**Kick-off: myoelectric arm and hand for a child**

Our partner clinic sees young children whose right arm ends just below the elbow. They need a bionic prosthetic arm with a five-finger hand, worn all day and worked by tensing a muscle. Opening and closing is not enough: the child wants to hold a cup, pinch a crayon and point. We expect to make 50 a year, each to one child's measurements.

The first child's limb is 48 mm across and ends 75 mm beyond the elbow axis. The elbow is 54 mm wide and the upper arm 60 mm across. The other arm measures 350 mm (within 10) from elbow axis to fingertip, and the new one must match it.

Targets:
- Carry 0.4 kg in a full grasp, and pinch with at least 3 N.
- Close a finger within 1.5 s, and hold a grip without drawing current.
- A caught finger or thumb gives way below 10 N at its pad.
- Whole arm under 650 g; hand at most 80 mm across the knuckles, thumb aside.
- The child's own elbow bends from straight to at least 100°. The hand can be set anywhere from palm up to palm down, at least 160°.
- 8 hours on a charge, from a family's USB-C charger. While charging, the child must have no electrical path to the charger.
- Sweat, splashes, 0 to 45 °C, and a fall from a 750 mm table.
- Children like to change the look, so the outer covers must come off without tools.
- Materials and bought parts at most €1,000 an arm.

We are a small university prosthetics workshop, mostly used to printed plastics. We have no milling machine, and no money for moulds that fit only one child.

---

**Several grips from a child-sized palm**

1. **One motor per digit.** One motor for all fingers would be lighter, but it only opens and closes, so the child couldn't point. I use five.

2. **The drives go in the hand.** In the forearm, 92 mm is free between the socket's bulkhead and the wrist bearing. The battery pack takes 54 mm and a row of drives 44 mm, so they don't fit, and their tendons would twist with the wrist. Four drives lie side by side in the palm. A fifth at the same 11.4 mm spacing needs 4 × 11.4 + 10 = 56 mm, and the palm is 54 mm wide inside. The thumb's drive therefore lies across the ball of the thumb.

3. **Brushed micro gearmotors, 1000:1.** The price aim rules out brushless motors with planetary heads. The chosen motor is rated 0.2 N m and turns at 31 rpm unloaded. Its tendon winds at 2.75 mm radius and pulls at 5.6 mm on the finger's lug, a ratio of 2.04.
   - Knuckle torque: 0.2 × 2.04 × 0.85 = 0.35 N m.
   - Speed: 31 × 6 / 2.04 = 91°/s, so 90° takes 1.0 s.
   - Need: 3.9 N shared by four fingers, 85 mm out, is 0.08 N m each.
   - Pinch is estimated at 3.5 N. A third of the reduction would close faster, but leave about 1.2 N.

**Keeping 73 N off a 3 mm motor shaft**

4. **The spool has its own bearings.** The tendon pulls with 0.2 N m / 2.75 mm = 73 N. Two 5 × 8 mm ball bearings in an aluminium housing take it, and the motor floats in its pocket and gives torque only. The housing is 10 mm square bar, sawn and drilled, because we can't mill.

5. **A slip clutch in each spool.** A tolerance ring slips at 0.22 N m, within 5%. That lies above the 0.2 N m at which a grip ends and below the 0.24 N m that I allow the gears. A snag should open a finger at about 5 N and the thumb at 8 N. The gear train is estimated to need 0.29 N m to run backward, so a grip stays with the current off.

**Three joints, one tendon**

6. **A link wire curls the outer joints.** The tendon turns only the finger's root. A nylon-coated steel rope, fixed to the hand, runs over an 8 mm radius drum on the lug. A 90° bend takes up 8 × π/2 = 12.6 mm of it, which curls the middle and tip joints. Rigid bars would need more pins in segments where pivots and springs leave only a 4 mm duct. Stops in the hand end the knuckle's stroke, so the wire doesn't bear a stalled motor.

7. **Fourteen identical return springs.** Each is 0.4 mm stainless wire with 8 turns, at 2.0 N mm/rad. Wound from 85° to 175° it gives 3.0 to 6.1 N mm, little beside the 350 N mm of the drive. Peak stress is 1.07 × 32 × 6.1 / (π × 0.4³) = 1,040 MPa.

8. **Finger segments are solid printed nylon, 13.6 mm wide at 14.6 mm pitch.** ABS would break at the fingertips in a fall. I use PA12, which swells less in the damp than PA6. The segments are printed on their sides, so that layers run through ears and tongues. The joints turn on stainless sleeves, and brass bushes carry the knuckles on one 3 mm axle.

**A wrist set by the other hand**

9. **Friction instead of a sixth motor.** A motor would add mass and cost for a movement that the other hand can make. A hollow aluminium spigot turns in two rings of the battery core, 11 mm apart. The load at 66 mm and the hand, taken with its cover as 0.25 kg, at 56 mm put (3.9 × 66 + 2.5 × 56) / 11 = 36 N on the rear ring. A sprung shoe presses on the spigot with 216 N, of which 216 × 5.9 / 11 = 116 N also falls on the rear ring. Together they give 152 / (14 × 3) = 3.6 MPa. Printed ABS yields at about 30 MPa, which leaves room for creep at 45 °C. At a friction of 0.3 it holds 216 × (6 + 7) mm × 0.3 = 0.84 N m, against 3.9 N × 35 mm = 0.14 N m from an off-centre load.

**Reading a muscle beside a moving elbow**

10. **Electrodes on the upper arm.** Inside the short socket, putting the arm on would wipe their gel. An open cuff swings onto the arm after the limb is in. It holds two electrodes 28 mm apart along the triceps and a reference on the inner side. The cuff is hinged to the socket at the elbow axis, with stops at 0° and 120°. The lead bows out over that axis, so that bending hardly stretches it.

11. **Battery in the forearm.** Two lithium cells hold 7.4 V × 1.5 Ah = 11.1 Wh, or 11 h at an estimated mean of 1 W. Five motors at their 0.4 A limit draw 2 A. Two leads, for supply and electrodes, pass through the spigot's 8 mm bore. The charger's 5 V pulls a relay that opens both poles of the hand's feed.

**Covers for a child to change**

12. **Three printed shells on ten magnet pairs.** Screws would need a tool, and printed clips wear. Each pair pulls with about 7 N, and cups in the shells slip over posts on the cores, which take sideways knocks.

**Making 50 a year**
- Filament-printed ABS: cores, core cover, battery lid, shells, socket, cuff, thumb mount cap, motor clamp, wrist shoe. The digits are filament-printed nylon (PA12). Moulds can't pay when sizes change with the child. Cores, socket, cuff and digits are laid so that their layers run along the main load; the top shell stands on end for a smooth crown.
- Turned: spigot, spools, bushes, sleeves, elbow caps, knuckle axle.
- Laser-cut: foam pads and liner, thrust washer, magnet caps.
- Cast: silicone finger pads, looped round a bar in each tip so that they can't peel off.
- Wound: return springs.
- Bought: motors, bearings, clutches, magnets, pack, button, connectors, electrodes, screws. The two circuit boards are etched and varnished.

**Assembly**
1. Build each digit with its bush, springs, sleeves and link wire, and each drive with its tendon knotted in the spool.
2. Screw the spigot to the hand core. Fit the thumb's drive, axle and digit, knot its tendon and crimp its link wire, then add the mount cap.
3. Lay in the guide rods and finger drives, knot each tendon in its finger, slide in the fingers, and push the knuckle axle through.
4. Crimp the fingers' link wires with each finger on its closed stops.
5. Fit clamp, board, plugs and cover.
6. Fit button and socket to the battery core, then cuff, electrode lead, power board and pack.
7. Push in the hand, screw down the shoe, plug in, close the lid and add liner, electrodes and shells.

For service, with the forearm's upper shell and lid off, two shoe screws and two plugs free the hand, and one screw and sleeve free a fingertip once its link wire is unclamped.

**Check against the brief**
- 0.4 kg: knuckle and wrist have margin by the sums above; the grasp is to be tested.
- Pinch 3 N: 3.5 N estimated, to be tested.
- Closing: 1.0 s at 31 rpm; to be tested under load.
- Holding without current, and giving way below 10 N: to be tested.
- Mass: met by the budget, 540 g (hand 200, forearm and socket 215, shells 70, cuff 55).
- Length: met, 196 + 71 + 36 + 27 + 22 = 352 mm.
- Width at the knuckles: met, about 70 mm.
- Fit to the first child: met by size. The socket is 54 − 2 × 3 = 48 mm across inside its liner and 75.6 mm deep from the elbow axis, the ears leave 60 − 2 × 3 = 54 mm, and the cuff 68 − 2 × 4 = 60 mm.
- Elbow: met, 120°. Wrist: met, 180°, of which 160° run from palm down to 20° short of palm up.
- 8 h: 11 h if the mean draw is 1 W; to be tested. So is charging from the family's USB-C charger, at 5 V and 0.9 A.
- Charging: missed, because a worn arm can be plugged in. The relay separates the child from the charger, but it isn't certified patient isolation, and it has still to be tested. The arm is to be charged taken off. Before release the charge jack must move inside the socket, where the limb covers it, so that nobody can plug in a worn arm; room for the plug and a seal against sweat have to be worked out. The model doesn't have this change yet: its charge jack is still outside the socket.
- Sweat, splashes, 0 to 45 °C: to be tested. The boards are varnished and the covers lipped, but the knuckle gaps stay open. If water reaches the drives through them, they must get seals before release.
- 750 mm fall: missed until a drop test shows otherwise. Printed ABS would break at the fingertips, so the digits are tough nylon. That goes for every segment, not just the tips, because the middle joints have equally thin ears and over twice the leverage (49 mm from the fingertip against 22). Each segment can be replaced, but that doesn't meet the target. No arm may go out until every segment of the digits has survived the 750 mm drop. Nylon is softer, swells when damp and is hard to glue, so the hold of the wire's clamp screw and the knuckle's bush, and the joints' play, have to be tested too.
- Covers without tools: met. Only magnets hold each shell, with 21 to 28 N in all, so it pulls off by hand.
- €1,000: not costed; all materials and bought parts have yet to be priced. Brushed motors, printing, sawn housings and repeated springs and tips serve it.
- Known weak spot: if the pivots run dry, the longest finger, held level and palm down, may stop an estimated 5° short of straight at the knuckle and 11° at the middle joint. This stays open: the pivots are greased, but unless tests show that the grease lasts between services, the return springs must be made stronger.

design.py (build123d, millimetres) builds the pieces and their assembly, and ends with product, the parts list, where each made piece names the folder of its shop programs. Its other words: bodies: what moves as one, the first standing still; joins: how the copies of a body hold; joints: a tree, each at 0 in the pose drawn; flexible: thin and springy; stops: copies that meet at the end of a range; couples: gears, screws, belts and cables; springs: their two ends; cables: drawn only; order: each copy with the way it comes from, and how far; show: about six seconds of the product at work; stands: false if it is held, hung or bolted down; mounted: what a wall, door or bench holds; in_place: wound, tied or threaded where it sits; yearly: how many are made in a year; spec: the ratings, loads, sizes and flows of such a product; drives: what moves each axis; tools: tool points with their payload. Part 1 of 4:

FILE: design.py
"""Myoelectric right arm for a child: cuff, socket, battery core and five-motor hand, under shells that hang on magnets."""

import functools
import math
from bisect import bisect
from itertools import accumulate

from build123d import *


# The arm's own axes: X to the fingertips, Y to the thumb, Z out of the back of the hand; the origin is the wrist.
WRIST_HEIGHT, ARM_SLOPE = 112.1, 39
ARM = Pos(0, 0, WRIST_HEIGHT) * Rot(0, ARM_SLOPE, 0) * Rot(90, 0, 0)
CUT, KEEP, ADD = Mode.SUBTRACT, Mode.INTERSECT, Mode.ADD
FAR, LIP, LEAD_IN = 90, 0.8, 0.4
TO_X, FROM_X, TO_Y, FROM_Y, FLIP = Rot(0, 90, 0), Rot(0, -90, 0), Rot(-90, 0, 0), Rot(90, 0, 0), Rot(180, 0, 0)  # where Z is turned

# Fastenings
TAPPING_PILOT, TAPPING_CLEAR = 1.7, 2.4
M2_CLEAR, M2_HEAD_ROOM, M2_INSERT = 2.4, 4.6, (3, 3)
M3_CLEAR, M3_INSERT = 3.4, (4, 4)
INSERT_RELIEF, BOND, TAPPING_L = 1.5, 0.2, 6.5
MAGNET_D, MAGNET_H, MAGNET_STEP_D, MAGNET_STEP_H, MAGNET_GAP = 6, 3, 4.5, 1, 0.15  # the gap keeps a pair from striking each other
MAGNET_POCKET, MAGNET_WINDOW, MAGNET_CAP_D, MAGNET_CAP_T = MAGNET_D + BOND, MAGNET_STEP_D + BOND, 8.8, MAGNET_STEP_H
POST_D, POST_CUP, POST_BOSS, POST_LAP = 8.6, 9.1, 11.5, 1.2

# Outer joints of the digits: a tongue between two ears
FINGER_W, FINGER_EDGE = 13.6, 4
ROOT_H, MIDDLE_H = 11.4, 12
EAR_R, EAR_GAP, TONGUE_R, TONGUE_W = 5.8, 8.4, 4.1, 8
JOINT_PLAY, SEAM, STOP_GAP, SEAM_DEPTH, SEAM_FOOT = 0.3, 2.1, 0.1, 0.25, 3.2
PIVOT_D, PIVOT_BORE, PIVOT_LEAD, PIVOT_CHAMFER = 3.5, 3.7, 0.2, 0.3
PIVOT_HEAD_D, PIVOT_HEAD_H, PIVOT_THREAD, PIVOT_KEY, PIVOT_KEY_DEPTH = 5.5, 0.6, 6, 2.05, 1.5  # for a 2 mm hexagon key
PIVOT_GRIP, PIVOT_SCREW_L = FINGER_W - 2 * PIVOT_HEAD_H, 4
DUCT_W, DUCT_FLOOR, SADDLE_R, HEEL_START = 4, 3.4, 6, 1.2
SPRING_WIRE, SPRING_R, SPRING_TURNS, SPRING_PITCH, SPRING_LEG, SPRING_PRELOAD = 0.4, 2.3, 8, 0.42, 9, 85
SPRING_ROOF, LEG_SLOT = SPRING_R + SPRING_WIRE / 2, 1.2

# Fingers
FINGER_PITCH = 14.6
KNUCKLE_X, KNUCKLE_Z, AXLE_D, AXLE_BORE = 71, -3.5, 3, 3.2
CRANK, NECK_ANGLE, NECK_BEND, NECK_OFFSET = 9.5, 44, 6.6, 0.6
LONG_ROOT, INDEX_ROOT, MEDIUM_ROOT, SHORT_ROOT, MIDDLE_L = 36, 34, 32, 27.5, 27
LUG_R, LUG_W, LUG_SLOT, LUG_RELIEF = 6.5, 9.6, 10, 8.5
TOOTH_R, THUMB_TOOTH_R, TOOTH_H, TOOTH_W = 9.2, 8.3, 4, 3.6
TENDON_D, TENDON_R, GROOVE_W, LINK_WIRE_D, LINK_R = 0.5, 5.6, 1.2, 0.6, 8
DRUM_R, DRUM_SIDE = LINK_R + 0.4, 1.5
BUSH_D, BUSH_BORE, BUSH_L, BUSH_LEAD, BUSH_FLANGE_D, BUSH_FLANGE_T = 4.2, 3.1, 6.4, 0.4, 5.2, 0.7
SPRING_SIDE = BUSH_L - LUG_W / 2
SPRING_POCKET = SPRING_SIDE + DUCT_W  # a knuckle's spring lies between the floor of the lug's recess and that of a pocket in the hand
RECESS_R, CLOSED_STOP, CLOSED_STOP_PLAY = SPRING_ROOF + 0.5, 205, 0.4  # the stop's face lies at this angle about a knuckle's axle
# x, half width, top, bottom, fullness above and below
TIP_ROWS = [(-7, 6.8, 5.7, -5.7, 3.2, 3.2), (2, 6.8, 5.7, -5.7, 3.2, 3.2), (8, 6.8, 5.4, -5.8, 2.8, 2.8), (13, 6.3, 4.8, -5.2, 2.6, 2.6), (17, 5.2, 3.9, -3.8, 2.4, 2.4), (20, 3.5, 2.9, -1.9, 2.2, 2.2), (22, 1.3, 1.7, 0.1, 2, 2)]
PAD_START, PAD_END = (10.8, -3), (22.5, 0.2)
PAD_LOOP_AT, PAD_LOOP_W, PAD_LOOP_T, PAD_BAR = 4.4, 4, 1.5, (3, 1.5)
ANCHOR_X, ANCHOR_Z, LOOP_R = 7.4, -2.8, 1.5
FERRULE, FERRULE_X, THUMB_FERRULE_X = (3, 1.8, 1.2), 15, -5
KNUCKLE_RANGE, MIDDLE_RATIO, TIP_RANGE = 90, 1, 45
# The index closes over the ball of the thumb: its tip stops sooner, and its wire lies lower, so that the middle joint takes up the rest  #
INDEX_TIP_RANGE, INDEX_FLOOR = 25, 4.3
INDEX_HOLLOW, INDEX_HOLLOW_W, INDEX_HOLLOW_R = (30.5, -24.8), FINGER_W + 2, 6.5  # x of its end and z of its floor
# y, length of the root, bend of the knuckle as it stands
FINGERS = {"index": (1.5 * FINGER_PITCH, INDEX_ROOT, 1.5), "middle": (0.5 * FINGER_PITCH, LONG_ROOT, 0), "ring": (-0.5 * FINGER_PITCH, MEDIUM_ROOT, 3), "little": (-1.5 * FINGER_PITCH, SHORT_ROOT, 1.5)}

# Thumb: MOUNT has Y along its axle, THUMB also has X along the open thumb. Bent 8 degrees, its pad meets that of the index bent 55.
MOUNT = Pos(46, 32.5, -21) * Rot(0, 0, -31) * Rot(191, 0, 0)
THUMB_OPEN, THUMB_RANGE, THUMB_TIP_RANGE = 58, 60, 75
THUMB = MOUNT * Rot(0, -THUMB_OPEN, 0)
THUMB_L, THUMB_CRANK, THUMB_LUG_TURN, CHEEK_R = 31, 14, 60, 9
THUMB_ROWS = [(-11, 10.2, 20.6, 7, 3.4, 3), (0, 10.4, 22, 4.5, 3.4, 3), (8, 9.8, 22, 3.8, 3.3, 3), (16, 8.5, 21.4, 6.6, 3.2, 3), (24, 7.3, 20.5, 7.9, 3.2, 3), (30, 6.8, 20, 7.9, 3.2, 3), (37, 6.8, 20, 7.9, 3.2, 3)]
HOOD_RIM, HOOD_END, CHEEK_FLAT = 8.7, -7.6, 4.8  # from the axle; the rim lies at 45 degrees
# The eye of the thumb's link wire swings on a pin behind the axle; closing draws 7.2 of the wire, which is what the tip joint gives between its stops
LINK_PIN_R, LINK_PIN_ANGLE, LINK_PIN_D, LINK_PIN_YS, LINK_BOSS_D = 9, 108, 2, (-7, 5), 4.2
LINK_Y, LINK_SLOT_W = -0.5, 2.4
# Ball of the thumb, along its axle: y, half length, lower side, upper side, fullness, middle
THENAR_ROWS = [(-10.4, 14, 7, -17.5, 3, 5, -6.6), (-5, 15.3, 9.6, -18.6, 3, 5, -7), (3, 15.8, 10, -19.5, 3, 5, -7.4), (11, 16.2, 9, -20, 3, 4, -8.2),
               (20, 14.8, 5, -21, 3, 3, -11.2), (31, 12, 1.6, -20, 3, 3, -12.6), (41, 10, 0.6, -19, 3, 3, -12.6), (47, 8, -3, -19, 2.6, 2.6, -12), (52, 4, -10, -19, 2, 2, -11)]
THUMB_MOTOR_R, THUMB_MOTOR_ANGLE, CAP_SCREW, WELL_D, WIRE_WAY = 15, 151, (-6.1, 13.4), 11, 8
DRIVER_GROOVE, DRIVER_GROOVE_TURN = (18, 48), 33  # where the way to the cap's screw lies open
CAP_SCREW_L, THUMB_AXLE_L, FACET_AT, FACET_TURN, FACET_SLOPE = 16, 16, -3.5, 11, 19
FLAT_CORNER, FLAT_SLOPE = (-7.6, -6, -18.6), 11  # the sunken flat on the cap, toward the index

# Drives: N20 gearmotor, plain 3 mm shaft, encoder on its tail
MOTOR_W, MOTOR_H, MOTOR_L, GEARBOX_L, MOTOR_BOSS, MOTOR_PLAY = 10, 12, 27.5, 12.5, 4, 0.2
ENCODER_T, ENCODER_CAP_D, ENCODER_L = 1.2, 9, 5.5
SHAFT_D, SHAFT_L = 3, 10
MOTOR_X, MOTOR_Z, MOTOR_YS = 46, -1.5, (19.6, 8.2, -8.2, -19.6)
MOTOR_RATED, MOTOR_RPM, TENDON_EFFICIENCY = 0.2, 31, 0.85
CLUTCH_SLIP, CLUTCH_BORE, CLUTCH_DEPTH, CLUTCH_LEAD, CLUTCH_L, CLUTCH_TIGHT = 0.22, 3.6, 7.5, 0.2, 7, 0.04  # N m; the tolerance ring and its seat in the spool
CLUTCH_STRIP, CLUTCH_SLIT, CLUTCH_WAVES, CLUTCH_WAVE_W, CLUTCH_RIM = 0.1, 12, 8, 0.7, 0.6
BEARING_BORE, BEARING_D, BEARING_W, BEARING_FLANGE_D, BEARING_FLANGE_T = 5, 8, 2.5, 9.2, 0.6
HOUSING_W, HOUSING_L, CORD_HOLE, HOUSING_LEAD = 10, 9, 2, 0.3
SPOOL_D, SPOOL_BARREL, SPOOL_GROOVE, SPOOL_FLANGE, SPOOL_START, SPOOL_CHAMFER = 7.7, 5, 1.6, 0.9, 0.9, 0.3
SPOOL_SHOULDER_D, SPOOL_SHOULDER_L, SPOOL_PLAY, KNOT_D, KNOT_R = 5.8, 0.2, 0.1, 0.8, 3
SPOOL_L, SPOOL_HUB = HOUSING_L + 2 * BEARING_FLANGE_T, BEARING_W + SPOOL_SHOULDER_L + SPOOL_FLANGE
SPOOL_R = (SPOOL_BARREL + TENDON_D) / 2
TENDON_PLANE, HOUSING_START = SPOOL_START + SPOOL_HUB + SPOOL_GROOVE / 2, SPOOL_START + BEARING_FLANGE_T
DRIVE_NOSE = SPOOL_START + SPOOL_L + MOTOR_PLAY
ROD_D, ROD_L, ROD_Y, TRENCH_W, TRENCH_FLOOR = 3, 22, 14, 2.4, -10.5
ROD_X, ROD_Z = MOTOR_X + TENDON_PLANE + (ROD_D + TENDON_D) / 2, MOTOR_Z - (HOUSING_W + ROD_D) / 2
WINDS = (1, -1, 1, -1, -1)  # the way each spool turns to close its digit

# Hand: x, half width, top, bottom, fullness above and below, sideways, height of the widest line
HAND_ROWS = [(-1, 17.2, 17.6, -18.6, 2, 2, 0, 0), (6, 24.2, 21.5, -18.4, 2.2, 2.3, 0, 2), (13, 28.8, 23, -17.6, 2.5, 2.9, 0, 4), (24, 31, 23.4, -16.6, 2.8, 3.7, 0, 5), (42, 30.4, 22.6, -16, 3, 4, 0, 5), (64, 33.2, 21, -16, 3.4, 4, 0, 5), (85, 35.4, 18.2, -15, 3.7, 4, 0, 5)]
HAND_START, HAND_SHELL_WALL, HAND_SHELL_RIM, CORE_IN, CORE_WALL = 0.6, 1.6, 2, 1.9, 1.7
HAND_SHELL_END, HAND_SHELL_SKEW, SHIELD_RISE = 80, 3, 1.4
SHIELD = [(19, 0), (19.5, 6), (22, 12), (35, 15.5), (37, 22), (40, 28), (62, 29.5), (84, 33), (110, 33), (110, 0)]
KNUCKLE_NOTCHES = [[(80, -16), (78.2, -2.5), (81, 3)], [(81, 7.4), (78.8, 11.5), (81.6, 28)]]  # in the front edge, with a tongue between them
THUMB_SCALLOP = [(12, 2), (30, 7), (48, 2)]
FLUTE, FLUTE_WIDTHS, FLUTE_DEPTH = [(43, 10.8), (65, 9)], [(28, 0.4), (35, 7)], 0.5  # along the shell's thumb side: x and z of its ends; y and width
REAR_WALL, COVER_SEAT, COVER_TOP, COVER_END = 6, 7, 16.1, 63.5
KNUCKLE_WALL, DECK_Z, RIB_R, AXLE_L, AXLE_TAPER = MOTOR_X + DRIVE_NOSE, 4.75, 7, 60, (0.2, 1)
EYE_X, EYE_Z, EYE_D, EYE_T, CRIMP_D, CRIMP_L, EYE_BAY_W = 59.7, 4, 4.4, 0.5, 1.8, 4, 50
CRIMP_START, CRIMP_Z = 2.8, CRIMP_D / 2 + 0.05
COVER_SCREWS = [(9.6, 20.5), (9.6, -20.5), (EYE_X, 27.6), (EYE_X, -27.6)]
COVER_SCREW_Z, COVER_BOSS, COVER_WALL, COVER_HOLE = 9.6, 5.4, 1.6, 3
COVER_LIP_X, COVER_LIP_H, COVER_LIP_T = (14, 55), 1.5, 1
HAND_MAGNETS, HAND_MAGNET_Z = [(x, y) for x in (26, 52) for y in (10, -10)], 17.6
CLAMP_START, CLAMP_T, CLAMP_SCREWS = 24.5, 2.2, [(36, 0), (52, 0)]
BOARD_X0, BOARD_X1, BOARD_W, BOARD_Z, BOARD_T, BOARD_CORNER = 17, 61, 46, 8.3, 1.2, (1.5, 3.5)
BOARD_TOP = BOARD_Z + BOARD_T
BOARD_OUTLINE = [(x, side * y) for side, order in ((1, 1), (-1, -1)) for x, y in [(BOARD_X0, BOARD_W / 2 - BOARD_CORNER[0]), (BOARD_X0 + BOARD_CORNER[0], BOARD_W / 2), (BOARD_X1 - BOARD_CORNER[1], BOARD_W / 2), (BOARD_X1, BOARD_W / 2 - BOARD_CORNER[1])][::order]]
TRIMMER_AT, LAMP_AT = (54.5, -19.3), (42, -9)
# Plugs on the board; their wires leave toward the wrist
MOTOR_PLUGS = [(20.4, 15.7), (20.4, 10.3), (20.4, -4.5), (20.4, -9.9), (26.8, 19.9)]
SUPPLY_PLUG, LEAD_PLUG = (21.2, 2.9), (20.8, -16.6)
ENCODER_PLUGS, ENCODER_LANES, ENCODER_RUN_Z = [(57.5, 2.4), (46.4, 2.9), (47.5, -6.5), (57.5, -13.2), (57.5, -5.4)], (7.4, 4.4, -6, -12, -3), 12.8
ENCODER_RISES = [((12, 16), 13.5), ((11.8, 8.2), 7.2), ((11.8, -8), -7), ((12, -16), -13), ((13, -1.6), -2)]  # x and y behind the board, y over its edge
# Sockets, from the middle of the footprint: mouth, back, width, height  #
MOTOR_SOCKET, ENCODER_SOCKET, LEAD_SOCKET = (-2.5, 2, 4.2, 1.5), (-2.5, 2, 6.6, 1.5), (-2.6, 1.7, 6, 2.9)
SUPPLY_SOCKET, PACK_SOCKET = (-3.3, 2.8, 6.75, 2), (-3.3, 2.8, 9.75, 2)
SOCKET_WALL, PLUG_GRIP, PLUG_TIGHT = 0.4, 1.2, 0.04

# Wrist  #
FLANGE_D, FLANGE_T, FLANGE_PCD, PILOT_D, PILOT_L = 26, 2.5, 20.6, 12, 1.5
JOURNAL_D, JOURNAL_PLAY, NECK_D, WRIST_BORE = 14, 0.2, 12, 8
SPIGOT_CHAMFER, SPIGOT_HOLE, SPIGOT_SINK, THRUST_D, THRUST_T = 0.4, 2.2, 4.7, 25, 1.5
SHOE_W, SHOE_HALF, SHOE_GAP, SHOE_EAR, SHOE_TOP, SHOE_PLAY, SHOE_SCREW_Y, SHOE_SCREW_L = 6.4, 14.6, 1, 9.5, 15, 0.2, 11, 16
DISC_D, DISC_BORE, DISC_STACK, DISC_SEAT_T = 6, 3.2, 2.1, 0.5  # the stack is 2.7 high when free
WRIST_RANGE, WRIST_LUG, WRIST_BOSS_R, FRONT_WALL, REAR_RING = 90, 12, 16.2, 5, 3.4
FLANGE_X = HAND_START - FLANGE_T
FRONT_FACE = FLANGE_X - THRUST_T
SHOE_X = FRONT_FACE - FRONT_WALL - SHOE_PLAY - SHOE_W / 2
FRONT_INSIDE = SHOE_X - SHOE_W / 2 - SHOE_PLAY - REAR_RING
NECK_ZS = [HAND_START - SHOE_X + side * (SHOE_W + SHOE_PLAY) / 2 for side in (-1, 1)]

# Forearm shells: x, half width, top, bottom, fullness above and below, sideways, height of the widest line
FOREARM_ROWS = [(-150, 33.2, 33.6, -33, 2.1, 2, 0, 0), (-133, 33.2, 33.4, -33, 2.1, 2, 0, 0), (-112, 32.2, 32.2, -30.4, 2.2, 2, 0, 0), (-100, 30.8, 31, -28.6, 2.3, 2, 0, 0), (-85, 28.6, 28.4, -26, 2.4, 2, 0, 0), (-67, 26.8, 26, -24, 2.5, 2, 0, 0),
                (-45, 25.2, 24.4, -22.4, 2.5, 2, 0, 0), (-27, 24.6, 24, -22, 2.6, 2, 0, 0), (-14, 24.3, 23.8, -21.8, 2.6, 2, 0, 0), (-6, 22.9, 22.2, -21.2, 2.5, 2, 0, 0), (1, 19, 19, -18.8, 2.1, 2, 0, 0)]
SHELL_WALL, SHELL_SEAM, SEAM_GAP, SHELL_END, SKIRT_START, BOTTOM_SHELL_START = 1.8, 1, 0.3, -0.3, -116, -101
TOP_RISE, PLATE_RISE, RIDGE_RISE, GROOVE_FLOOR, FACET_FLOOR, BEVEL = 0.3, 1.3, 2.3, -0.4, 0.5, 1.2
# The top shell's rear edge and the two sides of its slot: where each crosses the axis, and its slope seen from above and from the side
REAR_EDGE, SLOT_REAR, SLOT_FRONT = (-135.4, 0.44, 0.34), (-118, 0.5, 0.35), (-113, 0.5, 0.35)
BRIDGE_ANGLE = 19  # the slot runs out as a groove, this far up from the seam
# Halves of the outlines on the top shell, seen from above
ARROW = [(-109.5, 0), (-102.5, 6.2)]
ARMOUR_PLATE = [(-102, 0), (-95.5, 11), (-87, 20.5), (-79, 25), (-58, 23.4), (-46, 23), (-26, 21), (-2, 17.5), (30, 17.5), (30, 0)]
RIDGE = [(-90.5, 0), (-85.5, 12), (-79.5, 20), (-69, 20), (-61, 13.4), (-35, 12), (-18, 11.5), (-4, 13.5), (-4, 0)]
RIDGE_FACET, RIDGE_FACET_FLOOR = [(-84, 0), (-79.5, 12.5), (-74.5, 17.5), (-70, 17.5), (-62, 11), (-56.5, 11), (-65.5, 0)], 1.5
SIDE_LINE = [(-67, 21.6), (-46, 21), (-14, 17.2), (-14, 16.2), (-46, 20), (-67, 20.6)]
SIDE_TICKS = [[(-74.5, 10.5), (-73, 10.5), (-69.5, 19), (-71, 19)], [(-46.5, 9), (-45, 9), (-48, 17), (-49.5, 17)]]  # x and z
WRIST_FACET = [(-23, 0), (-20.5, 8), (-7, 11), (30, 11), (30, 0)]
VENTS, VENT_W, VENT_SWEEP = [(-68, 11.6), (-58.5, 10.8), (-49, 10)], 5, 9.5
DIMPLES, DIMPLE_R, DIMPLE_DEPTH = [(-68, 25.6), (-43.5, 23.8)], 2.4, 0.5
TOP_MAGNETS, TOP_MAGNET_Z = [(-95, 0), (-77, 0), (-30, 0)], 19
BOTTOM_MAGNETS, BOTTOM_MAGNET_Z = [(-66, 0), (-50, 0), (-34, 0)], -17

# Battery core  #
COLLAR_START, COLLAR_IN, BULKHEAD_X, BULKHEAD_T = -137, 2.1, -113, 2.4
WEB_T, WEB_END, WEB_YS, WEB_ZS, KEEL_W = 2.5, -102, (-5, -15), (-2.25, 8.25), 14
BOX_WALL, BOX_W, BOX_FLOOR, BOX_R, LID_Z, LID_T, LID_LIP = 1.6, 35, -11.5, 6, 12, 1.6, 1.2
BAY_START, BAY_END, BOX_START, HAUNCH_END, BAY_W, BAY_FLOOR, BAY_R = BULKHEAD_X + BULKHEAD_T, -84.3, -81.4, -62, 39, -15.5, 4
PACK_X, PACK_Z, PACK_SIZE, PACK_EDGE = -54, -0.5, (54, 34, 16), 3
FOAM_SIZE, FOAM_CORNER, PACK_RIB_X, PACK_RIB_Y = (46, 20, 4), 3, (-74, -46), (6, 8)
LID_SCREWS, LID_BOSS = [(x, side * y) for x, y in ((-106, 23.2), (-23.5, 14.5)) for side in (1, -1)], 2.8
BUTTON_X, BUTTON_Z, PORT_WALL, PORT_HOLE, SHELL_PORT, GUARD_D, GUARD_RISE = -91, -5, 3, 8.2, 11.4, 15, 0.7
PANEL_NUT, BEZEL_FLATS, BEZEL_D, BUTTON_L = (13, 4), 10, 11, 16
REAR_RIM, PLUNGER_H, LEAD_TIE, TIE_HEAD = 3.6, 7.5, (-100, 4.8), (4.4, 3.6, 4.6)
PORT_FACE = BAY_W / 2 + PORT_WALL
# Power board, over the bay
POWER_Z, POWER_SCREWS, POWER_BOSS = 6.5, [(-106.5, 8.6), (-106.5, -8.6)], 5.2
POWER_OUTLINE = [(BAY_START + 0.3, 12), (-98, 12), (-97, 13), (-97, 18.8), (-82.6, 18.8)]  # the half on the thumb's side
PACK_PLUG, FEED_PLUG, BUTTON_PLUG, LEAD_IN_PLUG, LEAD_OUT_PLUG = (-86.6, 12.3), (-86.6, 1.6), (-93.6, 15), (-92.8, -14.2), (-86, -14.2)
# USB Type-C, upright: the receptacle's shell and mouth
JACK_SHELL, JACK_MOUTH, JACK_TONGUE, JACK_H, JACK_X = (3.16, 8.94), (2.56, 8.34), (0.7, 6.7), 7.5, -106.8
JACK_COLLAR, JACK_COLLAR_R, JACK_R, JACK_RIM, GASKET_T, GASKET_SQUEEZE = (7, 12.6), 2, 1.4, 1.2, 3, 0.3
GASKET_HOLE, GASKET_HOLE_R = [side - JOINT_PLAY for side in JACK_SHELL], JACK_R - JOINT_PLAY
POWER_TOP, CHARGE_LAMP_AT, BUNG_T, BUNG_TAB, TETHER_Y = POWER_Z + BOARD_T, (-97.9, -8.1), 1.2, (6, 2, 10), 15
SOCKET_SCREWS = [(13 * math.cos(math.radians(a)), 13 * math.sin(math.radians(a))) for a in (0, 180, 270)]
LEAD_D, CORE_D, POWER_WIRE_D, MOTOR_WIRE_D, RIBBON_T = 2, 0.6, 1.2, 0.8, 0.6

# Socket and cuff: ELBOW has Z along the elbow's axis and Y toward the crook
ELBOW_ROLL, ELBOW_X, ELBOW_Y, ELBOW_RANGE = 20, -196, 3.5, 120
ELBOW = Rot(ELBOW_ROLL, 0, 0)
SOCKET_ROWS = [(-210, 31.5, 33.9, -33.9, 2.4, 2.4), (-185, 32, 34.1, -34.1, 2.4, 2.4), (-166, 31.6, 32.8, -32.8, 2.35, 2.35), (-152, 30.8, 31, -31, 2.1, 2.1), (-141, 29.3, 29.3, -29.3, 2, 2), (-132, 29, 29, -29, 2, 2)]
NOSE_R, NOSE_END_R, NOSE_PLAY, SOCKET_BORE, SOCKET_END_T = 29, 27.6, 0.2, 27, 3.4
SOCKET_FRONT_TRIM = [(-194, 12.8), (-186, 8.5), (-178, 7.5), (-170, 11), (-164, 19), (-160.5, 28), (-158, 38)]
SOCKET_BACK_TRIM = [(-205.3, 1.5), (-204, -10), (-201, -17.5), (-196, -24), (-191, -31), (-188, -38)]
ELBOW_NOTCH = (20, 15)  # room for the point of the elbow: half length and half width
SOCKET_SLIT, SLIT_W = [(-189, -14), (-166, -11)], 1.4
EAR_END_R, EAR_FACE, ELBOW_WASHER_T = 9.5, 34.5, 1
EAR_INSIDE, FLARE_X = 30, (-168, -186)  # the bore widens for the bones of the elbow
STRUT_FACE, GUARD_FACE = EAR_FACE + ELBOW_WASHER_T + 0.1, EAR_INSIDE + 0.1
SLEEVE_D, SLEEVE_BORE, SLEEVE_HEAD_D, SLEEVE_HEAD_H, SLEEVE_SEAT = 5, 5.2, 9, 1.2, 31.3
SLEEVE_KEY, SLEEVE_KEY_DEPTH = 3.05, 1.8  # for a 3 mm hexagon key
CAP_D, CAP_T, CAP_BORE, CAP_BEVEL, CAP_SEAT = 13, 1.2, 3.2, (1.5, 0.6), 38.7
ELBOW_WASHER_D, EAR_BOSS_R, ELBOW_END_PLAY = 10, EAR_END_R - 0.2, 0.4
# From the elbow's axis: each ear's tail meets a ledge of the strut when straight, behind a guard that keeps the skin out
EAR_TAIL, STOP_CORNER = [(-1, 4), (-7, 6), (-14, -5), (-26, -8), (-23, -13), (-12.5, -14.5), (2, -8)], 2.5
EAR_GUARD, GUARD_T, GUARD_GAP = [*EAR_TAIL[:2], (-16, 5), (-28, 2), (-30, -5), (-27, -11), *EAR_TAIL[4:]], 1.6, 0.5
STOP_BLOCK = [(-9, 12), (-10, 15), (-18, 21), (-25, 16), (-29, 10)]
STOP_LEDGE = [(-14, -5 + STOP_GAP), *STOP_BLOCK[1:4], (-31, 7), (-28, -8.5 + STOP_GAP)]
LINER_T, LINER_END, LINER_SEAM, LINER_WRAP, END_PAD_T = 3, -134, 48, 359, 4
LINER_EDGE = [(-90, -179), (-62, -186), (-42, -204), (-28, -219), (-10, -227), (3, -225), (10, -214), (16, -198), (26, -186), (38, -178), (60, -173), (90, -170)]  # degrees from the ear, x
LINER_STEPS = 144
BAND_T, CUFF_END, BAND_START = 3, -300, -250
CUFF_ROWS = [(-302, 37, 37, -37, 2, 2), (-254, 37, 37, -37, 2, 2), (-222, 37, 39.5, -39.5, 4, 4), (-184, 37, 39.5, -39.5, 4, 4)]
CUFF_WALLS = (BAND_T, BAND_T, 3.5, 3.5)
STRUT_FRONT = [(-196, 13), (-215, 13), (-245, 12), (CUFF_END, 12)]
STRUT_BACK = [(-199, -5.5), (-211, -8.5), (-228, -10), (-243, -17), (BAND_START, -42)]
STRAP_X, STRAP_W, STRAP_T, CUFF_PAD_T, CUFF_PAD_ARC = -277, 25, 1.5, 4, 190
# Electrodes: x, and degrees from the inner strut. Two lie along the triceps, the reference on the arm's inner side.  #
# The limb goes into the socket with the elbow bent; the open cuff then swings up and lays them square on the skin, so nothing wipes over their gel.
ELECTRODE_SITES, ELECTRODE_D, STUD_D = [(-289, -80), (-261, -80), (-275, -25)], 20, 4
SNAP_D, SNAP_NECK, SNAP_H, PAD_HOLE, LEAD_FLOOR, LEAD_SLOT, CORE_SLOT = 10, 6.5, 1.1, 7, 28.2, 3, 1.6
STRUT_SLOT, STRUT_SLOT_X, STRUT_GROOVE, LEAD_BOW, LEAD_LOOP_XS = (12, 3.6), -244, 1.6, 45, (-226, -170)  # the lead runs free between these two places


def polar(r, degrees, centre=(0, 0)):
    return centre[0] + r * math.cos(math.radians(degrees)), centre[1] + r * math.sin(math.radians(degrees))


def smooth(rows, s):
    """The row at s on a curve through rows that never overshoots them; the first number of a row is its place."""
    k = min(max(bisect([r[0] for r in rows], s) - 1, 0), len(rows) - 2)
    rates = [[(v - u) / (b[0] - a[0]) for u, v in zip(a, b)] for a, b in zip(rows, rows[1:])]
    slopes = [rates[0], *([2 * p * q / (p + q) if p * q > 0 else 0 for p, q in zip(a, b)] for a, b in zip(rates, rates[1:])), rates[-1]]
    h = rows[k + 1][0] - rows[k][0]
    t = (s - rows[k][0]) / h
    return [(1 + 2 * t) * (1 - t) ** 2 * a + t * (1 - t) ** 2 * h * p + t * t * (3 - 2 * t) * b + t * t * (t - 1) * h * q for a, b, p, q in zip(rows[k], rows[k + 1], slopes[k], slopes[k + 1])]


def section(x, half, top, bottom, n_top, n_bottom, side, mid, count=24):
    """A closed outline across X; fullness 2 is an ellipse, 4 nearly square."""
    fine = []
    for k in range(721):
        c, s = polar(1, k / 2 - 90)
        n, high = (n_top, top - mid) if s > 0 else (n_bottom, mid - bottom)
        r = (abs(c) ** n + abs(s) ** n) ** (-1 / n)
        fine.append(Vector(x, side + half * r * c, mid + high * r * s))
    run = [0, *accumulate((b - a).length for a, b in zip(fine, fine[1:]))]
    spots = [(bisect(run, s := run[-1] * k / count) - 1, s) for k in range(count)]
    points = [fine[i] + (fine[i + 1] - fine[i]) * ((s - run[i]) / (run[i + 1] - run[i])) for i, s in spots]
    return Wire([Edge.make_spline(points, periodic=True, parameters=list(range(count + 1)))])


def section_at(rows, x, grow):
    """The outline at x of a skin through rows, grown or shrunk all round."""
    rows = [(*r[:6], r[6] if len(r) > 6 else 0, r[7] if len(r) > 7 else (r[2] + r[3]) / 2) for r in rows]
    row, ahead = smooth(rows, x), smooth(rows, x + 0.1)
    for i, way in ((1, 1), (2, 1), (3, -1)):
        row[i] += way * grow * math.hypot(1, (ahead[i] - row[i]) / 0.1)
    return section(*row)


def skin(rows, grow=0.0, count=14):
    """A smooth solid along X through rows."""
    return Solid.make_loft([section_at(rows, rows[0][0] + (rows[-1][0] - rows[0][0]) * k / (count - 1), grow) for k in range(count)])


def lip_prism(rows, x, grow, length):
    """A straight run of a skin's outline at x; it squares an edge that would end as a feather."""
    return Pos(-length / 2, 0, 0) * Solid.extrude(Face(section_at(rows, x, grow)), Vector(length, 0, 0))


@functools.cache
def hand_skin(grow=0.0):
    return skin(HAND_ROWS, grow)


@functools.cache
def forearm_skin(grow=0.0):
    return skin(FOREARM_ROWS, grow, count=22)


@functools.cache
def thenar_skin():
    return MOUNT * Rot(0, 0, 90) * skin([(*r[:6], -r[6]) for r in THENAR_ROWS], count=22)


@functools.cache
def tip_skin():
    return skin(TIP_ROWS, count=12)


def brick(xs, ys, zs):
    """A box between two values on each axis."""
    return Solid.make_box(*(abs(b - a) for a, b in (xs, ys, zs)), Plane((min(xs), min(ys), min(zs))))


def block(xs, ys, zs, mode=ADD, at=Location()):
    add(at * brick(xs, ys, zs), mode=mode)


def both(size):
    return -size / 2, size / 2


def round_x(d, xs, y=0, z=0, mode=ADD, at=Location()):
    with Locations(at * Pos(sum(xs) / 2, y, z)):
        Cylinder(d / 2, abs(xs[1] - xs[0]), rotation=(0, 90, 0), mode=mode)


def round_y(d, ys, x=0, z=0, mode=ADD, at=Location()):
    with Locations(at * Pos(x, sum(ys) / 2, z)):
        Cylinder(d / 2, abs(ys[1] - ys[0]), rotation=(90, 0, 0), mode=mode)


def round_z(d, zs, x=0, y=0, mode=ADD, at=Location()):
    with Locations(at * Pos(x, y, sum(zs) / 2)):
        Cylinder(d / 2, abs(zs[1] - zs[0]), mode=mode)


def across(outline, ys, mode=ADD, at=Location()):
    """Extrudes an outline drawn in x and z between two values of y."""
    return extrude((at * Plane.XZ.offset(-max(ys)).location) * outline, amount=abs(ys[1] - ys[0]), dir=Plane(at).y_dir * -1, mode=mode)


def upward(outline, zs, mode=ADD):
    """Extrudes an outline drawn in x and y between two heights."""
    return extrude(Pos(0, 0, min(zs)) * outline, amount=abs(zs[1] - zs[0]), dir=(0, 0, 1), mode=mode)


def along(outline, xs, mode=ADD):
    """Extrudes an outline drawn in y and z between two values of x."""
    return extrude(Plane.YZ.offset(min(xs)) * outline, amount=abs(xs[1] - xs[0]), dir=(1, 0, 0), mode=mode)


def outline(points):
    """A flat polygon, counter-clockwise."""
    turn = sum(a[0] * b[1] - a[1] * b[0] for a, b in zip(points, [*points[1:], points[0]]))
    return Face(Wire.make_polygon(points if turn > 0 else points[::-1]))


def mirrored(half):
    """A polygon from its half on the +y side."""
    return outline([*half, *((x, -y) for x, y in half[::-1] if y)])


def crown(rows, x, y):
    """The height of a skin above the point x, y."""
    _, half, top, _, n, _, _, mid = smooth(rows, min(x, rows[-1][0]))
    return mid + (top - mid) * max(1 - abs(y / half) ** n, 0) ** (1 / n)


def terrace(rows, half, lean, floor):
    """A prism that meets a skin along the outline half and its mirror image; its walls lean toward +x by lean, which bevels the step."""
    foot = mirrored([(x - lean * (crown(rows, x, y) - floor), y) for x, y in half])
    return Solid.extrude(Pos(0, 0, floor) * foot, Vector(lean, 0, 1) * FAR / 2)


def sector(r0, r1, start, end):
    with BuildSketch() as s:
        with BuildLine():
            CenterArc((0, 0), r1, start, end - start)
            if r0:
                CenterArc((0, 0), r0, start, end - start)
            for a in (start, end):
                Line(polar(r0, a), polar(r1, a))
        make_face()
    return s.sketch


def turned(profile):
    """Revolves a profile of radius and height about Z."""
    revolve(Plane.XZ * outline(profile), Axis.Z)


def rounded(size, corner, x=0, y=0):
    with BuildSketch() as s:
        with Locations((x, y)):
            RectangleRounded(*size, corner)
    return s.sketch


def softened(points, corner):
    """A polygon with round corners."""
    with BuildSketch() as s:
        add(outline(points))
        fillet(s.vertices(), corner)
    return s.sketch


def hexagon(across_flats, turn=0):
    return outline([polar(across_flats / math.sqrt(3), a + turn) for a in range(0, 360, 60)])


def hex_socket(across_flats, top, depth):
    upward(hexagon(across_flats), (top, top - depth), CUT)


def lead_in(d, at, size=LEAD_IN):
    """Chamfers the mouth of a bore; Z of at points out of it."""
    with Locations(at):
        Cone(d / 2 - 0.1, d / 2 + size, size + 0.1, align=(Align.CENTER, Align.CENTER, Align.MAX), mode=CUT)


def pocket_lead_in(size, at, depth=0.3):
    """Chamfers the mouth of a square pocket; Z of at points out of it."""
    add(at * Solid.make_loft([Pos(0, 0, grow - depth) * Wire.make_rect(size[0] + 2 * grow, size[1] + 2 * grow) for grow in (-0.1, depth)], ruled=True), mode=CUT)


def nose_lead_in(r, width, at, start, arc, inward=1):
    """Chamfers both edges of a round tongue, or with inward = -1 those of a fork, from the angle start clockwise."""
    for side in (1, -1):
        y, into = side * width / 2, -side * inward
        corner = outline([(r + 0.1, y + into * (LEAD_IN + 0.1)), (r + 0.1, y - into * 0.1), (r - LEAD_IN - 0.1, y - into * 0.1)])
        revolve(at * Rot(0, -start, 0) * corner, Axis(at.position, Plane(at).y_dir), arc, mode=CUT)


# ---------------------------------------------------------------- digits

@functools.cache
def seam_groove():
    """The V that sets one segment off from the next, across the back of a joint."""
    flares = [(-2.4, 2), (0, 0), (2.4, 2)]
    with BuildPart() as groove:
        for x, flare in flares:
            with BuildSketch(Plane.YZ.offset(SEAM + STOP_GAP / 2 + x)):
                grow = flare - SEAM_DEPTH
                RectangleRounded(FINGER_W + 2 * grow, ROOT_H + 2 * grow, FINGER_EDGE + 0.4 + grow)
        loft(ruled=True)
    return brick((SEAM - 2, SEAM + 2), both(FINGER_W + 2), (SEAM_FOOT, ROOT_H)) - groove.part


def saddle(at, side, floor):
    """Ends a duct's floor in a wide curve, over which the wire bends; side is that of the joint on which it lies. The two saddles of a middle joint close into one drum."""
    reach = floor + SADDLE_R
    with BuildSketch() as waste:
        add(outline([(0, -floor + 0.5), (side * reach, -floor + 0.5), (side * reach, -reach), (0, -reach)]))
        with Locations((side * reach, -reach)):
            Circle(SADDLE_R, mode=CUT)
    across(waste.sketch, both(DUCT_W), CUT, at)
    block((0, side * (reach + 0.6)), both(DUCT_W), (-floor, SPRING_ROOF), CUT, at)


def on_saddle(side, floor, y=0):
    """Where the wire lies on a saddle's crest, from the joint."""
    return side * (floor + SADDLE_R), y, LINK_WIRE_D / 2 + 0.02 - floor


def cut_ears(at):
    """Forks an end that points to +x: round ears, a bridge that stops the next segment when straight, and the seats of the pivot's heads."""
    with BuildSketch() as waste:
        Rectangle(20, 20, align=(Align.MIN, Align.CENTER))
        Circle(EAR_R, mode=CUT)
        Rectangle(SEAM, 10, align=(Align.MIN, Align.MIN), mode=CUT)
    across(waste.sketch, both(FINGER_W + 4), CUT, at)
    room = TONGUE_R + JOINT_PLAY
    with BuildSketch() as slot:
        Circle(room)
        add(outline([(-room, 0), (SEAM, 0), (SEAM, 10), (10, 10), (10, -10), (-room, -10)]))
    across(slot.sketch, both(EAR_GAP), CUT, at)
    add(at * seam_groove(), mode=CUT)
    round_y(PIVOT_BORE, both(FINGER_W + 4), mode=CUT, at=at)
    for side in (1, -1):
        round_y(PIVOT_HEAD_D + JOINT_PLAY, (side * PIVOT_GRIP / 2, side * FINGER_W), mode=CUT, at=at)
        lead_in(PIVOT_BORE, at * Rot(-90 * side, 0, 0) * Pos(0, 0, PIVOT_GRIP / 2), PIVOT_LEAD)


def cut_tongue(at, bend, floor=DUCT_FLOOR):
    """Shapes an end that points to -x into a tongue, slotted for the spring and the wire; its heel stops the joint at bend degrees."""
    clear, lip = EAR_R + JOINT_PLAY, SEAM + STOP_GAP
    heel = [polar(run, 270 + bend, polar(TONGUE_R + JOINT_PLAY - STOP_GAP, 180 + bend)) for run in (HEEL_START, 8)]
    with BuildSketch() as shoulder:
        add(outline([(-10, -10), (clear, -10), (clear, 0), (lip, 0), (lip, 10), (-10, 10)]))
        Circle(clear)
    for side in (1, -1):
        across(shoulder.sketch, (side * TONGUE_W / 2, side * FINGER_W), CUT, at)
    with BuildSketch() as waste:
        add(outline([(-10, -10), (clear, -10), (clear, -TONGUE_R), (0, -TONGUE_R), (0, 0), (lip, 0), (lip, 10), (-10, 10)]))
        Circle(TONGUE_R, mode=CUT)
        add(outline([(0, 0), polar(TONGUE_R, 180 + bend), *heel, (10, heel[1][1]), (10, 0)]), mode=CUT)
    across(waste.sketch, both(TONGUE_W), CUT, at)
    add(at * seam_groove(), mode=CUT)
    block((-10, lip), both(DUCT_W), (-10, 10), CUT, at)
    block((0, clear), both(DUCT_W), (-10, SPRING_ROOF), CUT, at)
    saddle(at, 1, floor)
    round_y(PIVOT_BORE, both(FINGER_W), mode=CUT, at=at)
    nose_lead_in(TONGUE_R, TONGUE_W, at, 220, 110)
    for side in (TO_Y, FROM_Y):
        lead_in(PIVOT_BORE, at * side * Pos(0, 0, TONGUE_W / 2), PIVOT_LEAD)


def shape_lug(turn, groove_from, tooth_r, bend):
    """The stop tooth, the tendon's groove and knot, the spring's recess and the bush's seat in a root's lug; the recess's flank meets the hand's stop at bend degrees."""
    at = Rot(0, -turn, 0)
    with BuildSketch() as tooth:
        Circle(tooth_r)
        with Locations((-tooth_r, TOOTH_H / 2)):
            Rectangle(tooth_r, TOOTH_H, mode=KEEP)
    across(tooth.sketch, (-LUG_W / 2, TOOTH_W - LUG_W / 2), at=at)
    across(sector(TENDON_R - TENDON_D / 2, LUG_R + 0.3, groove_from, 370), both(GROOVE_W), CUT)
    round_y(2.4, (GROOVE_W / 2, -FINGER_W), *polar(TENDON_R, 12), CUT)
    with BuildSketch() as recess:
        Circle(RECESS_R)
        add(outline([(-12, -12), polar(12, CLOSED_STOP + bend), (0, 0), (0, 2.8), (-12, 2.8)]))
        add(outline([(0, SPRING_ROOF - LEG_SLOT), (SPRING_LEG + 0.5, SPRING_ROOF - LEG_SLOT), (SPRING_LEG + 0.5, SPRING_ROOF), (0, SPRING_ROOF)]))
    across(recess.sketch, (SPRING_SIDE, FINGER_W), CUT, at)
    round_y(BUSH_D, both(FINGER_W), mode=CUT)
    round_y(BUSH_FLANGE_D + BOND, (-FINGER_W, BUSH_FLANGE_T - LUG_W / 2), mode=CUT)
    lead_in(BUSH_D, Pos(0, BUSH_FLANGE_T - LUG_W / 2, 0) * FROM_Y, 0.3)


def finger_root(length, floor=DUCT_FLOOR):
    start = polar(NECK_OFFSET, NECK_ANGLE - 90)
    knee = (start[0] + (CRANK - start[1]) / math.tan(math.radians(NECK_ANGLE)), CRANK)
    with BuildPart() as root:
        with BuildLine(Plane.XZ) as spine:
            FilletPolyline(start, knee, (length + EAR_R + 1, CRANK), radius=NECK_BEND)
        with BuildSketch(Plane((start[0], 0, start[1]), x_dir=(0, 1, 0), z_dir=spine.line % 0)):
            RectangleRounded(FINGER_W, ROOT_H, FINGER_EDGE)
        sweep(path=spine.line)
        for side in (1, -1):
            round_y(2 * LUG_RELIEF, (side * LUG_W / 2, side * FINGER_W), mode=CUT)
        round_y(2 * LUG_R, both(LUG_W))
        across(sector(0, DRUM_R, 60, 180), (-LUG_W / 2, DRUM_SIDE))  # the link wire's drum, which also backs the tooth
        shape_lug(0, 232, TOOTH_R, KNUCKLE_RANGE)
        joint = Pos(length, 0, CRANK)
        cut_ears(joint)
        saddle(joint, -1, floor)
        # the link wire's groove and duct; the drum takes up 12.6 of the wire, which is what the outer joints give between their stops
        mouth, end = polar(LINK_R - LINK_WIRE_D / 2, 85), (length - floor - SADDLE_R - 0.6, CRANK - floor)
        with BuildSketch() as duct:
            add(sector(LINK_R - LINK_WIRE_D / 2, TOOTH_R, 84, 185))
            add(outline([mouth, end, (end[0], end[1] + 2), (mouth[0], mouth[1] + 1.6)]))
        across(duct.sketch, both(GROOVE_W), CUT)
    return root.part


def make_index_finger_root():
    return finger_root(INDEX_ROOT, INDEX_FLOOR)


def make_long_finger_root():
    return finger_root(LONG_ROOT)


def make_medium_finger_root():
    return finger_root(MEDIUM_ROOT)


def make_short_finger_root():
    return finger_root(SHORT_ROOT)


def finger_middle(tip_range, floor):
    with BuildPart() as middle:
        with BuildSketch(Plane.YZ.offset(-EAR_R)):
            RectangleRounded(FINGER_W, MIDDLE_H, FINGER_EDGE)
        extrude(amount=MIDDLE_L + 2 * EAR_R)
        cut_tongue(Location(), KNUCKLE_RANGE * MIDDLE_RATIO, floor)
        cut_tongue(Pos(MIDDLE_L, 0, 0) * Rot(0, 0, 180), tip_range, floor)
        block((SPRING_LEG, MIDDLE_L - SPRING_LEG), both(DUCT_W), (-floor, SPRING_ROOF), CUT)
    return middle.part


def make_finger_middle():
    return finger_middle(TIP_RANGE, DUCT_FLOOR)


def make_index_finger_middle():
    return finger_middle(INDEX_TIP_RANGE, INDEX_FLOOR)

@functools.cache
def pad_room():
    """All that lies on the pad's side of the tip's slope, and the tunnel through which the silicone closes a loop round a bar of the tip."""
    slope = math.degrees(math.atan2(PAD_END[1] - PAD_START[1], PAD_END[0] - PAD_START[0]))
    with BuildPart() as room:
        across(outline([PAD_START, PAD_END, (PAD_END[0], -10), (PAD_START[0], -10)]), both(20))
        with BuildSketch() as loop:
            with Locations(Location(polar(PAD_LOOP_AT, slope, PAD_START), slope)):
                RectangleRounded(PAD_BAR[0] + 2 * PAD_LOOP_T, 2 * (PAD_BAR[1] + PAD_LOOP_T), PAD_LOOP_T + 0.6)
                RectangleRounded(PAD_BAR[0], 2 * PAD_BAR[1], 0.6, mode=CUT)
        across(loop.sketch, both(PAD_LOOP_W))
    return room.part


def make_fingertip():
    with BuildPart() as tip:
        add(tip_skin())
        add(pad_room(), mode=CUT)
        cut_ears(Rot(0, 0, 180))
        block((0, SPRING_LEG + 0.5), both(DUCT_W), (SPRING_ROOF - LEG_SLOT, SPRING_ROOF), CUT)
        round_z(M2_HEAD_ROOM, (-10, ANCHOR_Z), ANCHOR_X, mode=CUT)
        block((0, ANCHOR_X), both(DUCT_W), (-10, ANCHOR_Z), CUT)
        round_z(TAPPING_PILOT, (ANCHOR_Z, ANCHOR_Z + TAPPING_L), ANCHOR_X, mode=CUT)
    return tip.part


def make_finger_pad():
    with BuildPart() as pad:
        add(tip_skin())
        add(pad_room(), mode=KEEP)
    return pad.part


@functools.cache
def index_hollow():
    """Room for the closed index's tip, in the ball of the thumb and the flank of the open thumb."""
    x, z = INDEX_HOLLOW
    with BuildPart() as hollow:
        block((x, KNUCKLE_X), both(INDEX_HOLLOW_W), (z, -FAR), at=Pos(0, FINGERS["index"][0], 0))
        fillet(hollow.edges(), INDEX_HOLLOW_R)
    return hollow.part


def make_thumb_root():
    crest = (THUMB_L - DUCT_FLOOR - SADDLE_R, THUMB_CRANK - DUCT_FLOOR)
    with BuildPart() as root:
        add(skin(THUMB_ROWS, count=10))
        block((HOOD_RIM, -FAR), both(FAR), both(FAR), CUT, Rot(0, -45, 0))
        block((HOOD_END, -FAR), both(FAR), both(FAR), CUT)
        for side in (1, -1):
            round_y(2 * (CHEEK_R + JOINT_PLAY), (side * LUG_W / 2, side * 2 * FINGER_W), mode=CUT)
        with BuildSketch(mode=Mode.PRIVATE) as neck:
            Circle(LUG_R)
            add(outline([(0, 0), polar(LUG_R, -25), (9, 3.5), (13, 9), (0, 14)]))
        across(neck.sketch, both(LUG_W))
        shape_lug(THUMB_LUG_TURN, 200, THUMB_TOOTH_R, THUMB_RANGE)
        across(sector(TENDON_R, CHEEK_R, -30, 10), both(GROOVE_W), CUT)
        # the link wire and its eye swing in a wedge between the pin's two end places and the saddle
        low, high = polar(LINK_PIN_R, LINK_PIN_ANGLE + THUMB_RANGE + 12), polar(LINK_PIN_R + 1.8, LINK_PIN_ANGLE)
        across(outline([low, crest, (crest[0], crest[1] + 1.5), high]), [LINK_Y + y for y in both(LINK_SLOT_W)], CUT)
        cut_tongue(Pos(THUMB_L, 0, THUMB_CRANK) * Rot(0, 0, 180), THUMB_TIP_RANGE)
        add(THUMB.inverse() * index_hollow(), mode=CUT)
    return root.part


def make_lug_bush():
    r, bore, flange = (BUSH_D - BOND) / 2, BUSH_BORE / 2, BUSH_FLANGE_D / 2
    with BuildPart() as bush:
        turned([(bore, BUSH_LEAD), (bore + BUSH_LEAD, 0), (flange, 0), (flange, BUSH_FLANGE_T), (r, BUSH_FLANGE_T), (r, BUSH_L - BUSH_LEAD / 2), (r - BUSH_LEAD / 2, BUSH_L), (bore, BUSH_L)])
    return bush.part


def make_pivot_sleeve():
    r, head = PIVOT_D / 2, PIVOT_HEAD_D / 2
    with BuildPart() as sleeve:
        turned([(0.8, -PIVOT_HEAD_H), (head, -PIVOT_HEAD_H), (head, 0), (r, 0), (r, PIVOT_GRIP - PIVOT_CHAMFER), (r - PIVOT_CHAMFER, PIVOT_GRIP), (1, PIVOT_GRIP), (1, PIVOT_GRIP - PIVOT_THREAD), (0.8, PIVOT_GRIP - PIVOT_THREAD)])
        hex_socket(PIVOT_KEY, -PIVOT_HEAD_H, -PIVOT_KEY_DEPTH)
    return sleeve.part


def make_return_spring():
    """Wound left-handed about Y, with both legs on the back of the joint; at a knuckle the digit's leg lies deep in the lug, and the other in the hand."""
    width = SPRING_TURNS * SPRING_PITCH
    with BuildPart() as spring:
        round_y(2 * SPRING_R + SPRING_WIRE, both(width + SPRING_WIRE))
        round_y(2 * SPRING_R - SPRING_WIRE, both(2 * width), mode=CUT)
        for side in (1, -1):
            round_x(SPRING_WIRE - 0.02, (0, side * SPRING_LEG), -side * width / 2, SPRING_R)
    return spring.part


def make_knuckle_axle():
    r, half = AXLE_D / 2, AXLE_L / 2
    end = [(0, half - PIVOT_THREAD - 2), (0.8, half - PIVOT_THREAD - 2), (0.8, half - PIVOT_THREAD), (1, half - PIVOT_THREAD), (1, half), (r - AXLE_TAPER[0], half), (r, half - AXLE_TAPER[1])]
    with BuildPart() as axle:
        turned([*end, *((x, -z) for x, z in end[::-1])])
    return axle.part


def make_wire_eye():
    with BuildPart() as eye:
        round_z(EYE_D, (0, EYE_T))
        block((0, 3.5), both(2.4), (0, EYE_T))
        round_x(CRIMP_D, (CRIMP_START, CRIMP_START + CRIMP_L), z=CRIMP_Z)
        round_x(LINK_WIRE_D + 0.1, (4, 10), z=CRIMP_Z, mode=CUT)
        round_z(TAPPING_CLEAR, (0, EYE_T), mode=CUT)
    return eye.part


def make_wire_ferrule():
    """Crimped flat over both strands of the link wire's loop."""
    length, width, height = FERRULE
    with BuildPart() as ferrule:
        with BuildSketch(Plane.YZ):
            SlotOverall(width, height)
            SlotOverall(2 * LINK_WIRE_D + 0.05, LINK_WIRE_D + 0.05, mode=CUT)
        extrude(amount=length / 2, both=True)
    return ferrule.part


# ---------------------------------------------------------------- drives

def make_gearmotor():
    """The shaft points to +z from the face at z = 0; the encoder's board and capped magnet are at the tail."""
    with BuildPart() as motor:
        with BuildSketch():
            RectangleRounded(MOTOR_H, MOTOR_W, 0.8)
        extrude(amount=-GEARBOX_L)
        with BuildSketch(Plane.XY.offset(-GEARBOX_L)):
            Circle(MOTOR_H / 2)
            Rectangle(MOTOR_H, MOTOR_W, mode=KEEP)
        extrude(amount=GEARBOX_L - MOTOR_L - ENCODER_T)
        round_z(MOTOR_BOSS, (0, 0.7))
        round_z(ENCODER_CAP_D, (-MOTOR_L, -MOTOR_L - ENCODER_L))
        round_z(SHAFT_D + 0.06, (1, -5), mode=CUT)
    return motor.part


def make_gearmotor_shaft():
    with BuildPart() as shaft:
        round_z(SHAFT_D, (-4.95, SHAFT_L))
        chamfer(shaft.edges().sort_by(Axis.Z)[-1], SPOOL_CHAMFER)
    return shaft.part


def make_slip_clutch():
    """A tolerance ring, rolled from spring strip: its waves bite into the spool, and its plain face slips on the motor's shaft."""
    inner, outer = (SHAFT_D - CLUTCH_TIGHT) / 2, (CLUTCH_BORE + CLUTCH_TIGHT) / 2
    with BuildPart() as clutch:
        upward(sector(inner, inner + CLUTCH_STRIP, CLUTCH_SLIT / 2, 360 - CLUTCH_SLIT / 2), (0, CLUTCH_L))
        with BuildSketch(Plane.XY.offset(CLUTCH_RIM)):
            with PolarLocations(inner + CLUTCH_STRIP / 2, CLUTCH_WAVES, 180 / CLUTCH_WAVES):
                Trapezoid(CLUTCH_WAVE_W, outer - inner - CLUTCH_STRIP / 2, 50, rotation=-90, align=(Align.CENTER, Align.MIN))
        extrude(amount=CLUTCH_L - 2 * CLUTCH_RIM)
    return clutch.part


def make_tendon_spool():
    """It runs in two bearings of its own, so that the motor's shaft gives torque and bears none of the tendon's pull."""
    r, barrel, journal, shoulder, c = SPOOL_D / 2, SPOOL_BARREL / 2, BEARING_BORE / 2, SPOOL_SHOULDER_D / 2, SPOOL_CHAMFER
    foot, top = SPOOL_HUB - SPOOL_FLANGE, SPOOL_HUB + SPOOL_GROOVE
    with BuildPart() as spool:
        turned([(0, 0), (journal - c, 0), (journal, c), (journal, BEARING_W), (shoulder, BEARING_W), (shoulder, foot), (r, foot), (r, SPOOL_HUB), (barrel, SPOOL_HUB), (barrel, top),
                (r, top), (r, top + SPOOL_FLANGE), (journal, top + SPOOL_FLANGE), (journal, SPOOL_L - c), (journal - c, SPOOL_L), (0, SPOOL_L)])
        round_z(SHAFT_D + SPOOL_PLAY, (0, SPOOL_L), mode=CUT)
        round_z(CLUTCH_BORE, (0, CLUTCH_DEPTH), mode=CUT)
        lead_in(CLUTCH_BORE, FLIP, CLUTCH_LEAD)
        round_z(KNOT_D, (top, top + SPOOL_FLANGE), -KNOT_R, mode=CUT)  # the tendon is knotted through the flange
    return spool.part


def make_spool_housing():
    """Its bore seats both bearings and keeps a slack tendon in the spool's groove; the tendon leaves by the hole on its side."""
    with BuildPart() as housing:
        block(both(HOUSING_W), both(HOUSING_W), (0, HOUSING_L))
        round_z(BEARING_D, (0, HOUSING_L), mode=CUT)
        for end in (FLIP, Pos(0, 0, HOUSING_L)):
            lead_in(BEARING_D, end, HOUSING_LEAD)
        for side in (1, -1):
            round_x(CORD_HOLE, (-HOUSING_W, -1), side * SPOOL_R, TENDON_PLANE - HOUSING_START, CUT)
    return housing.part


def make_spool_bearing_outer():
    split, r, flange = (BEARING_BORE + BEARING_D) / 4, BEARING_D / 2, BEARING_FLANGE_D / 2
    with BuildPart() as outer:
        turned([(split, 0), (flange, 0), (flange, BEARING_FLANGE_T), (r, BEARING_FLANGE_T), (r, BEARING_W), (split, BEARING_W)])
    return outer.part


def make_spool_bearing_inner():
    return ring((BEARING_BORE + BEARING_D) / 2 - 0.06, BEARING_BORE, BEARING_W)


# ---------------------------------------------------------------- hand

# Each drive has Z along its shaft, and its tendon leaves toward -X
THUMB_TANGENT = THUMB_MOTOR_ANGLE + math.degrees(math.acos((TENDON_R - SPOOL_R) / THUMB_MOTOR_R))
THUMB_DRIVE = THUMB * Rot(0, -THUMB_MOTOR_ANGLE, 0) * Pos(THUMB_MOTOR_R, TENDON_PLANE, 0) * Rot(0, THUMB_MOTOR_ANGLE + 90 - THUMB_TANGENT, 0) * FROM_Y
DRIVES = [Pos(MOTOR_X, y, MOTOR_Z) * TO_X * Rot(0, 0, 180) for y in MOTOR_YS] + [THUMB_DRIVE]
MOTORS = DRIVES[:4] + [THUMB_DRIVE * Rot(0, 0, 90)]
TENDON_YS = [y + wind * SPOOL_R for y, wind in zip(MOTOR_YS, WINDS)]
WELL = (THUMB_DRIVE * Pos(0, 0, -MOTOR_L - ENCODER_L)).position
LINK_PIN = THUMB * Rot(0, -LINK_PIN_ANGLE, 0) * Pos(LINK_PIN_R, 0, 0) * Rot(0, LINK_PIN_ANGLE, 0)
LINK_EYE_Y = LINK_Y + CRIMP_Z
WRIST_SCREWS = [polar(FLANGE_PCD / 2, a) for a in (45, 135, 225, 315)]


@functools.cache
def thumb_mount():
    """The ball of the thumb, cut back to the hood's rim and to the round cheeks of its fork."""
    with BuildPart() as mount:
        add(thenar_skin())
        with BuildSketch() as swept:
            with Locations(Rot(0, 0, 45) * Pos(HOOD_RIM - JOINT_PLAY, 0)):
                Rectangle(30, 60, align=(Align.MIN, Align.CENTER))
            add(sector(0, 30, -25, 30))
            Circle(CHEEK_R, mode=CUT)
        across(swept.sketch, (-12, 24), CUT, THUMB)
    return mount.part


def motor_pocket(at):
    """The motor floats in it: the flats take its torque, and the gearbox's corners stop it endwise."""
    size = MOTOR_H + 2.5 * MOTOR_PLAY, MOTOR_W + 2 * MOTOR_PLAY
    block(both(size[0]), both(size[1]), (HOUSING_START - MOTOR_PLAY, -GEARBOX_L - MOTOR_PLAY), CUT, at)
    with BuildSketch() as can:
        Circle(MOTOR_H / 2 + MOTOR_PLAY)
        Rectangle(*size, mode=KEEP)
    extrude(at * can.sketch, amount=-MOTOR_L - ENCODER_L - 0.6, mode=CUT)
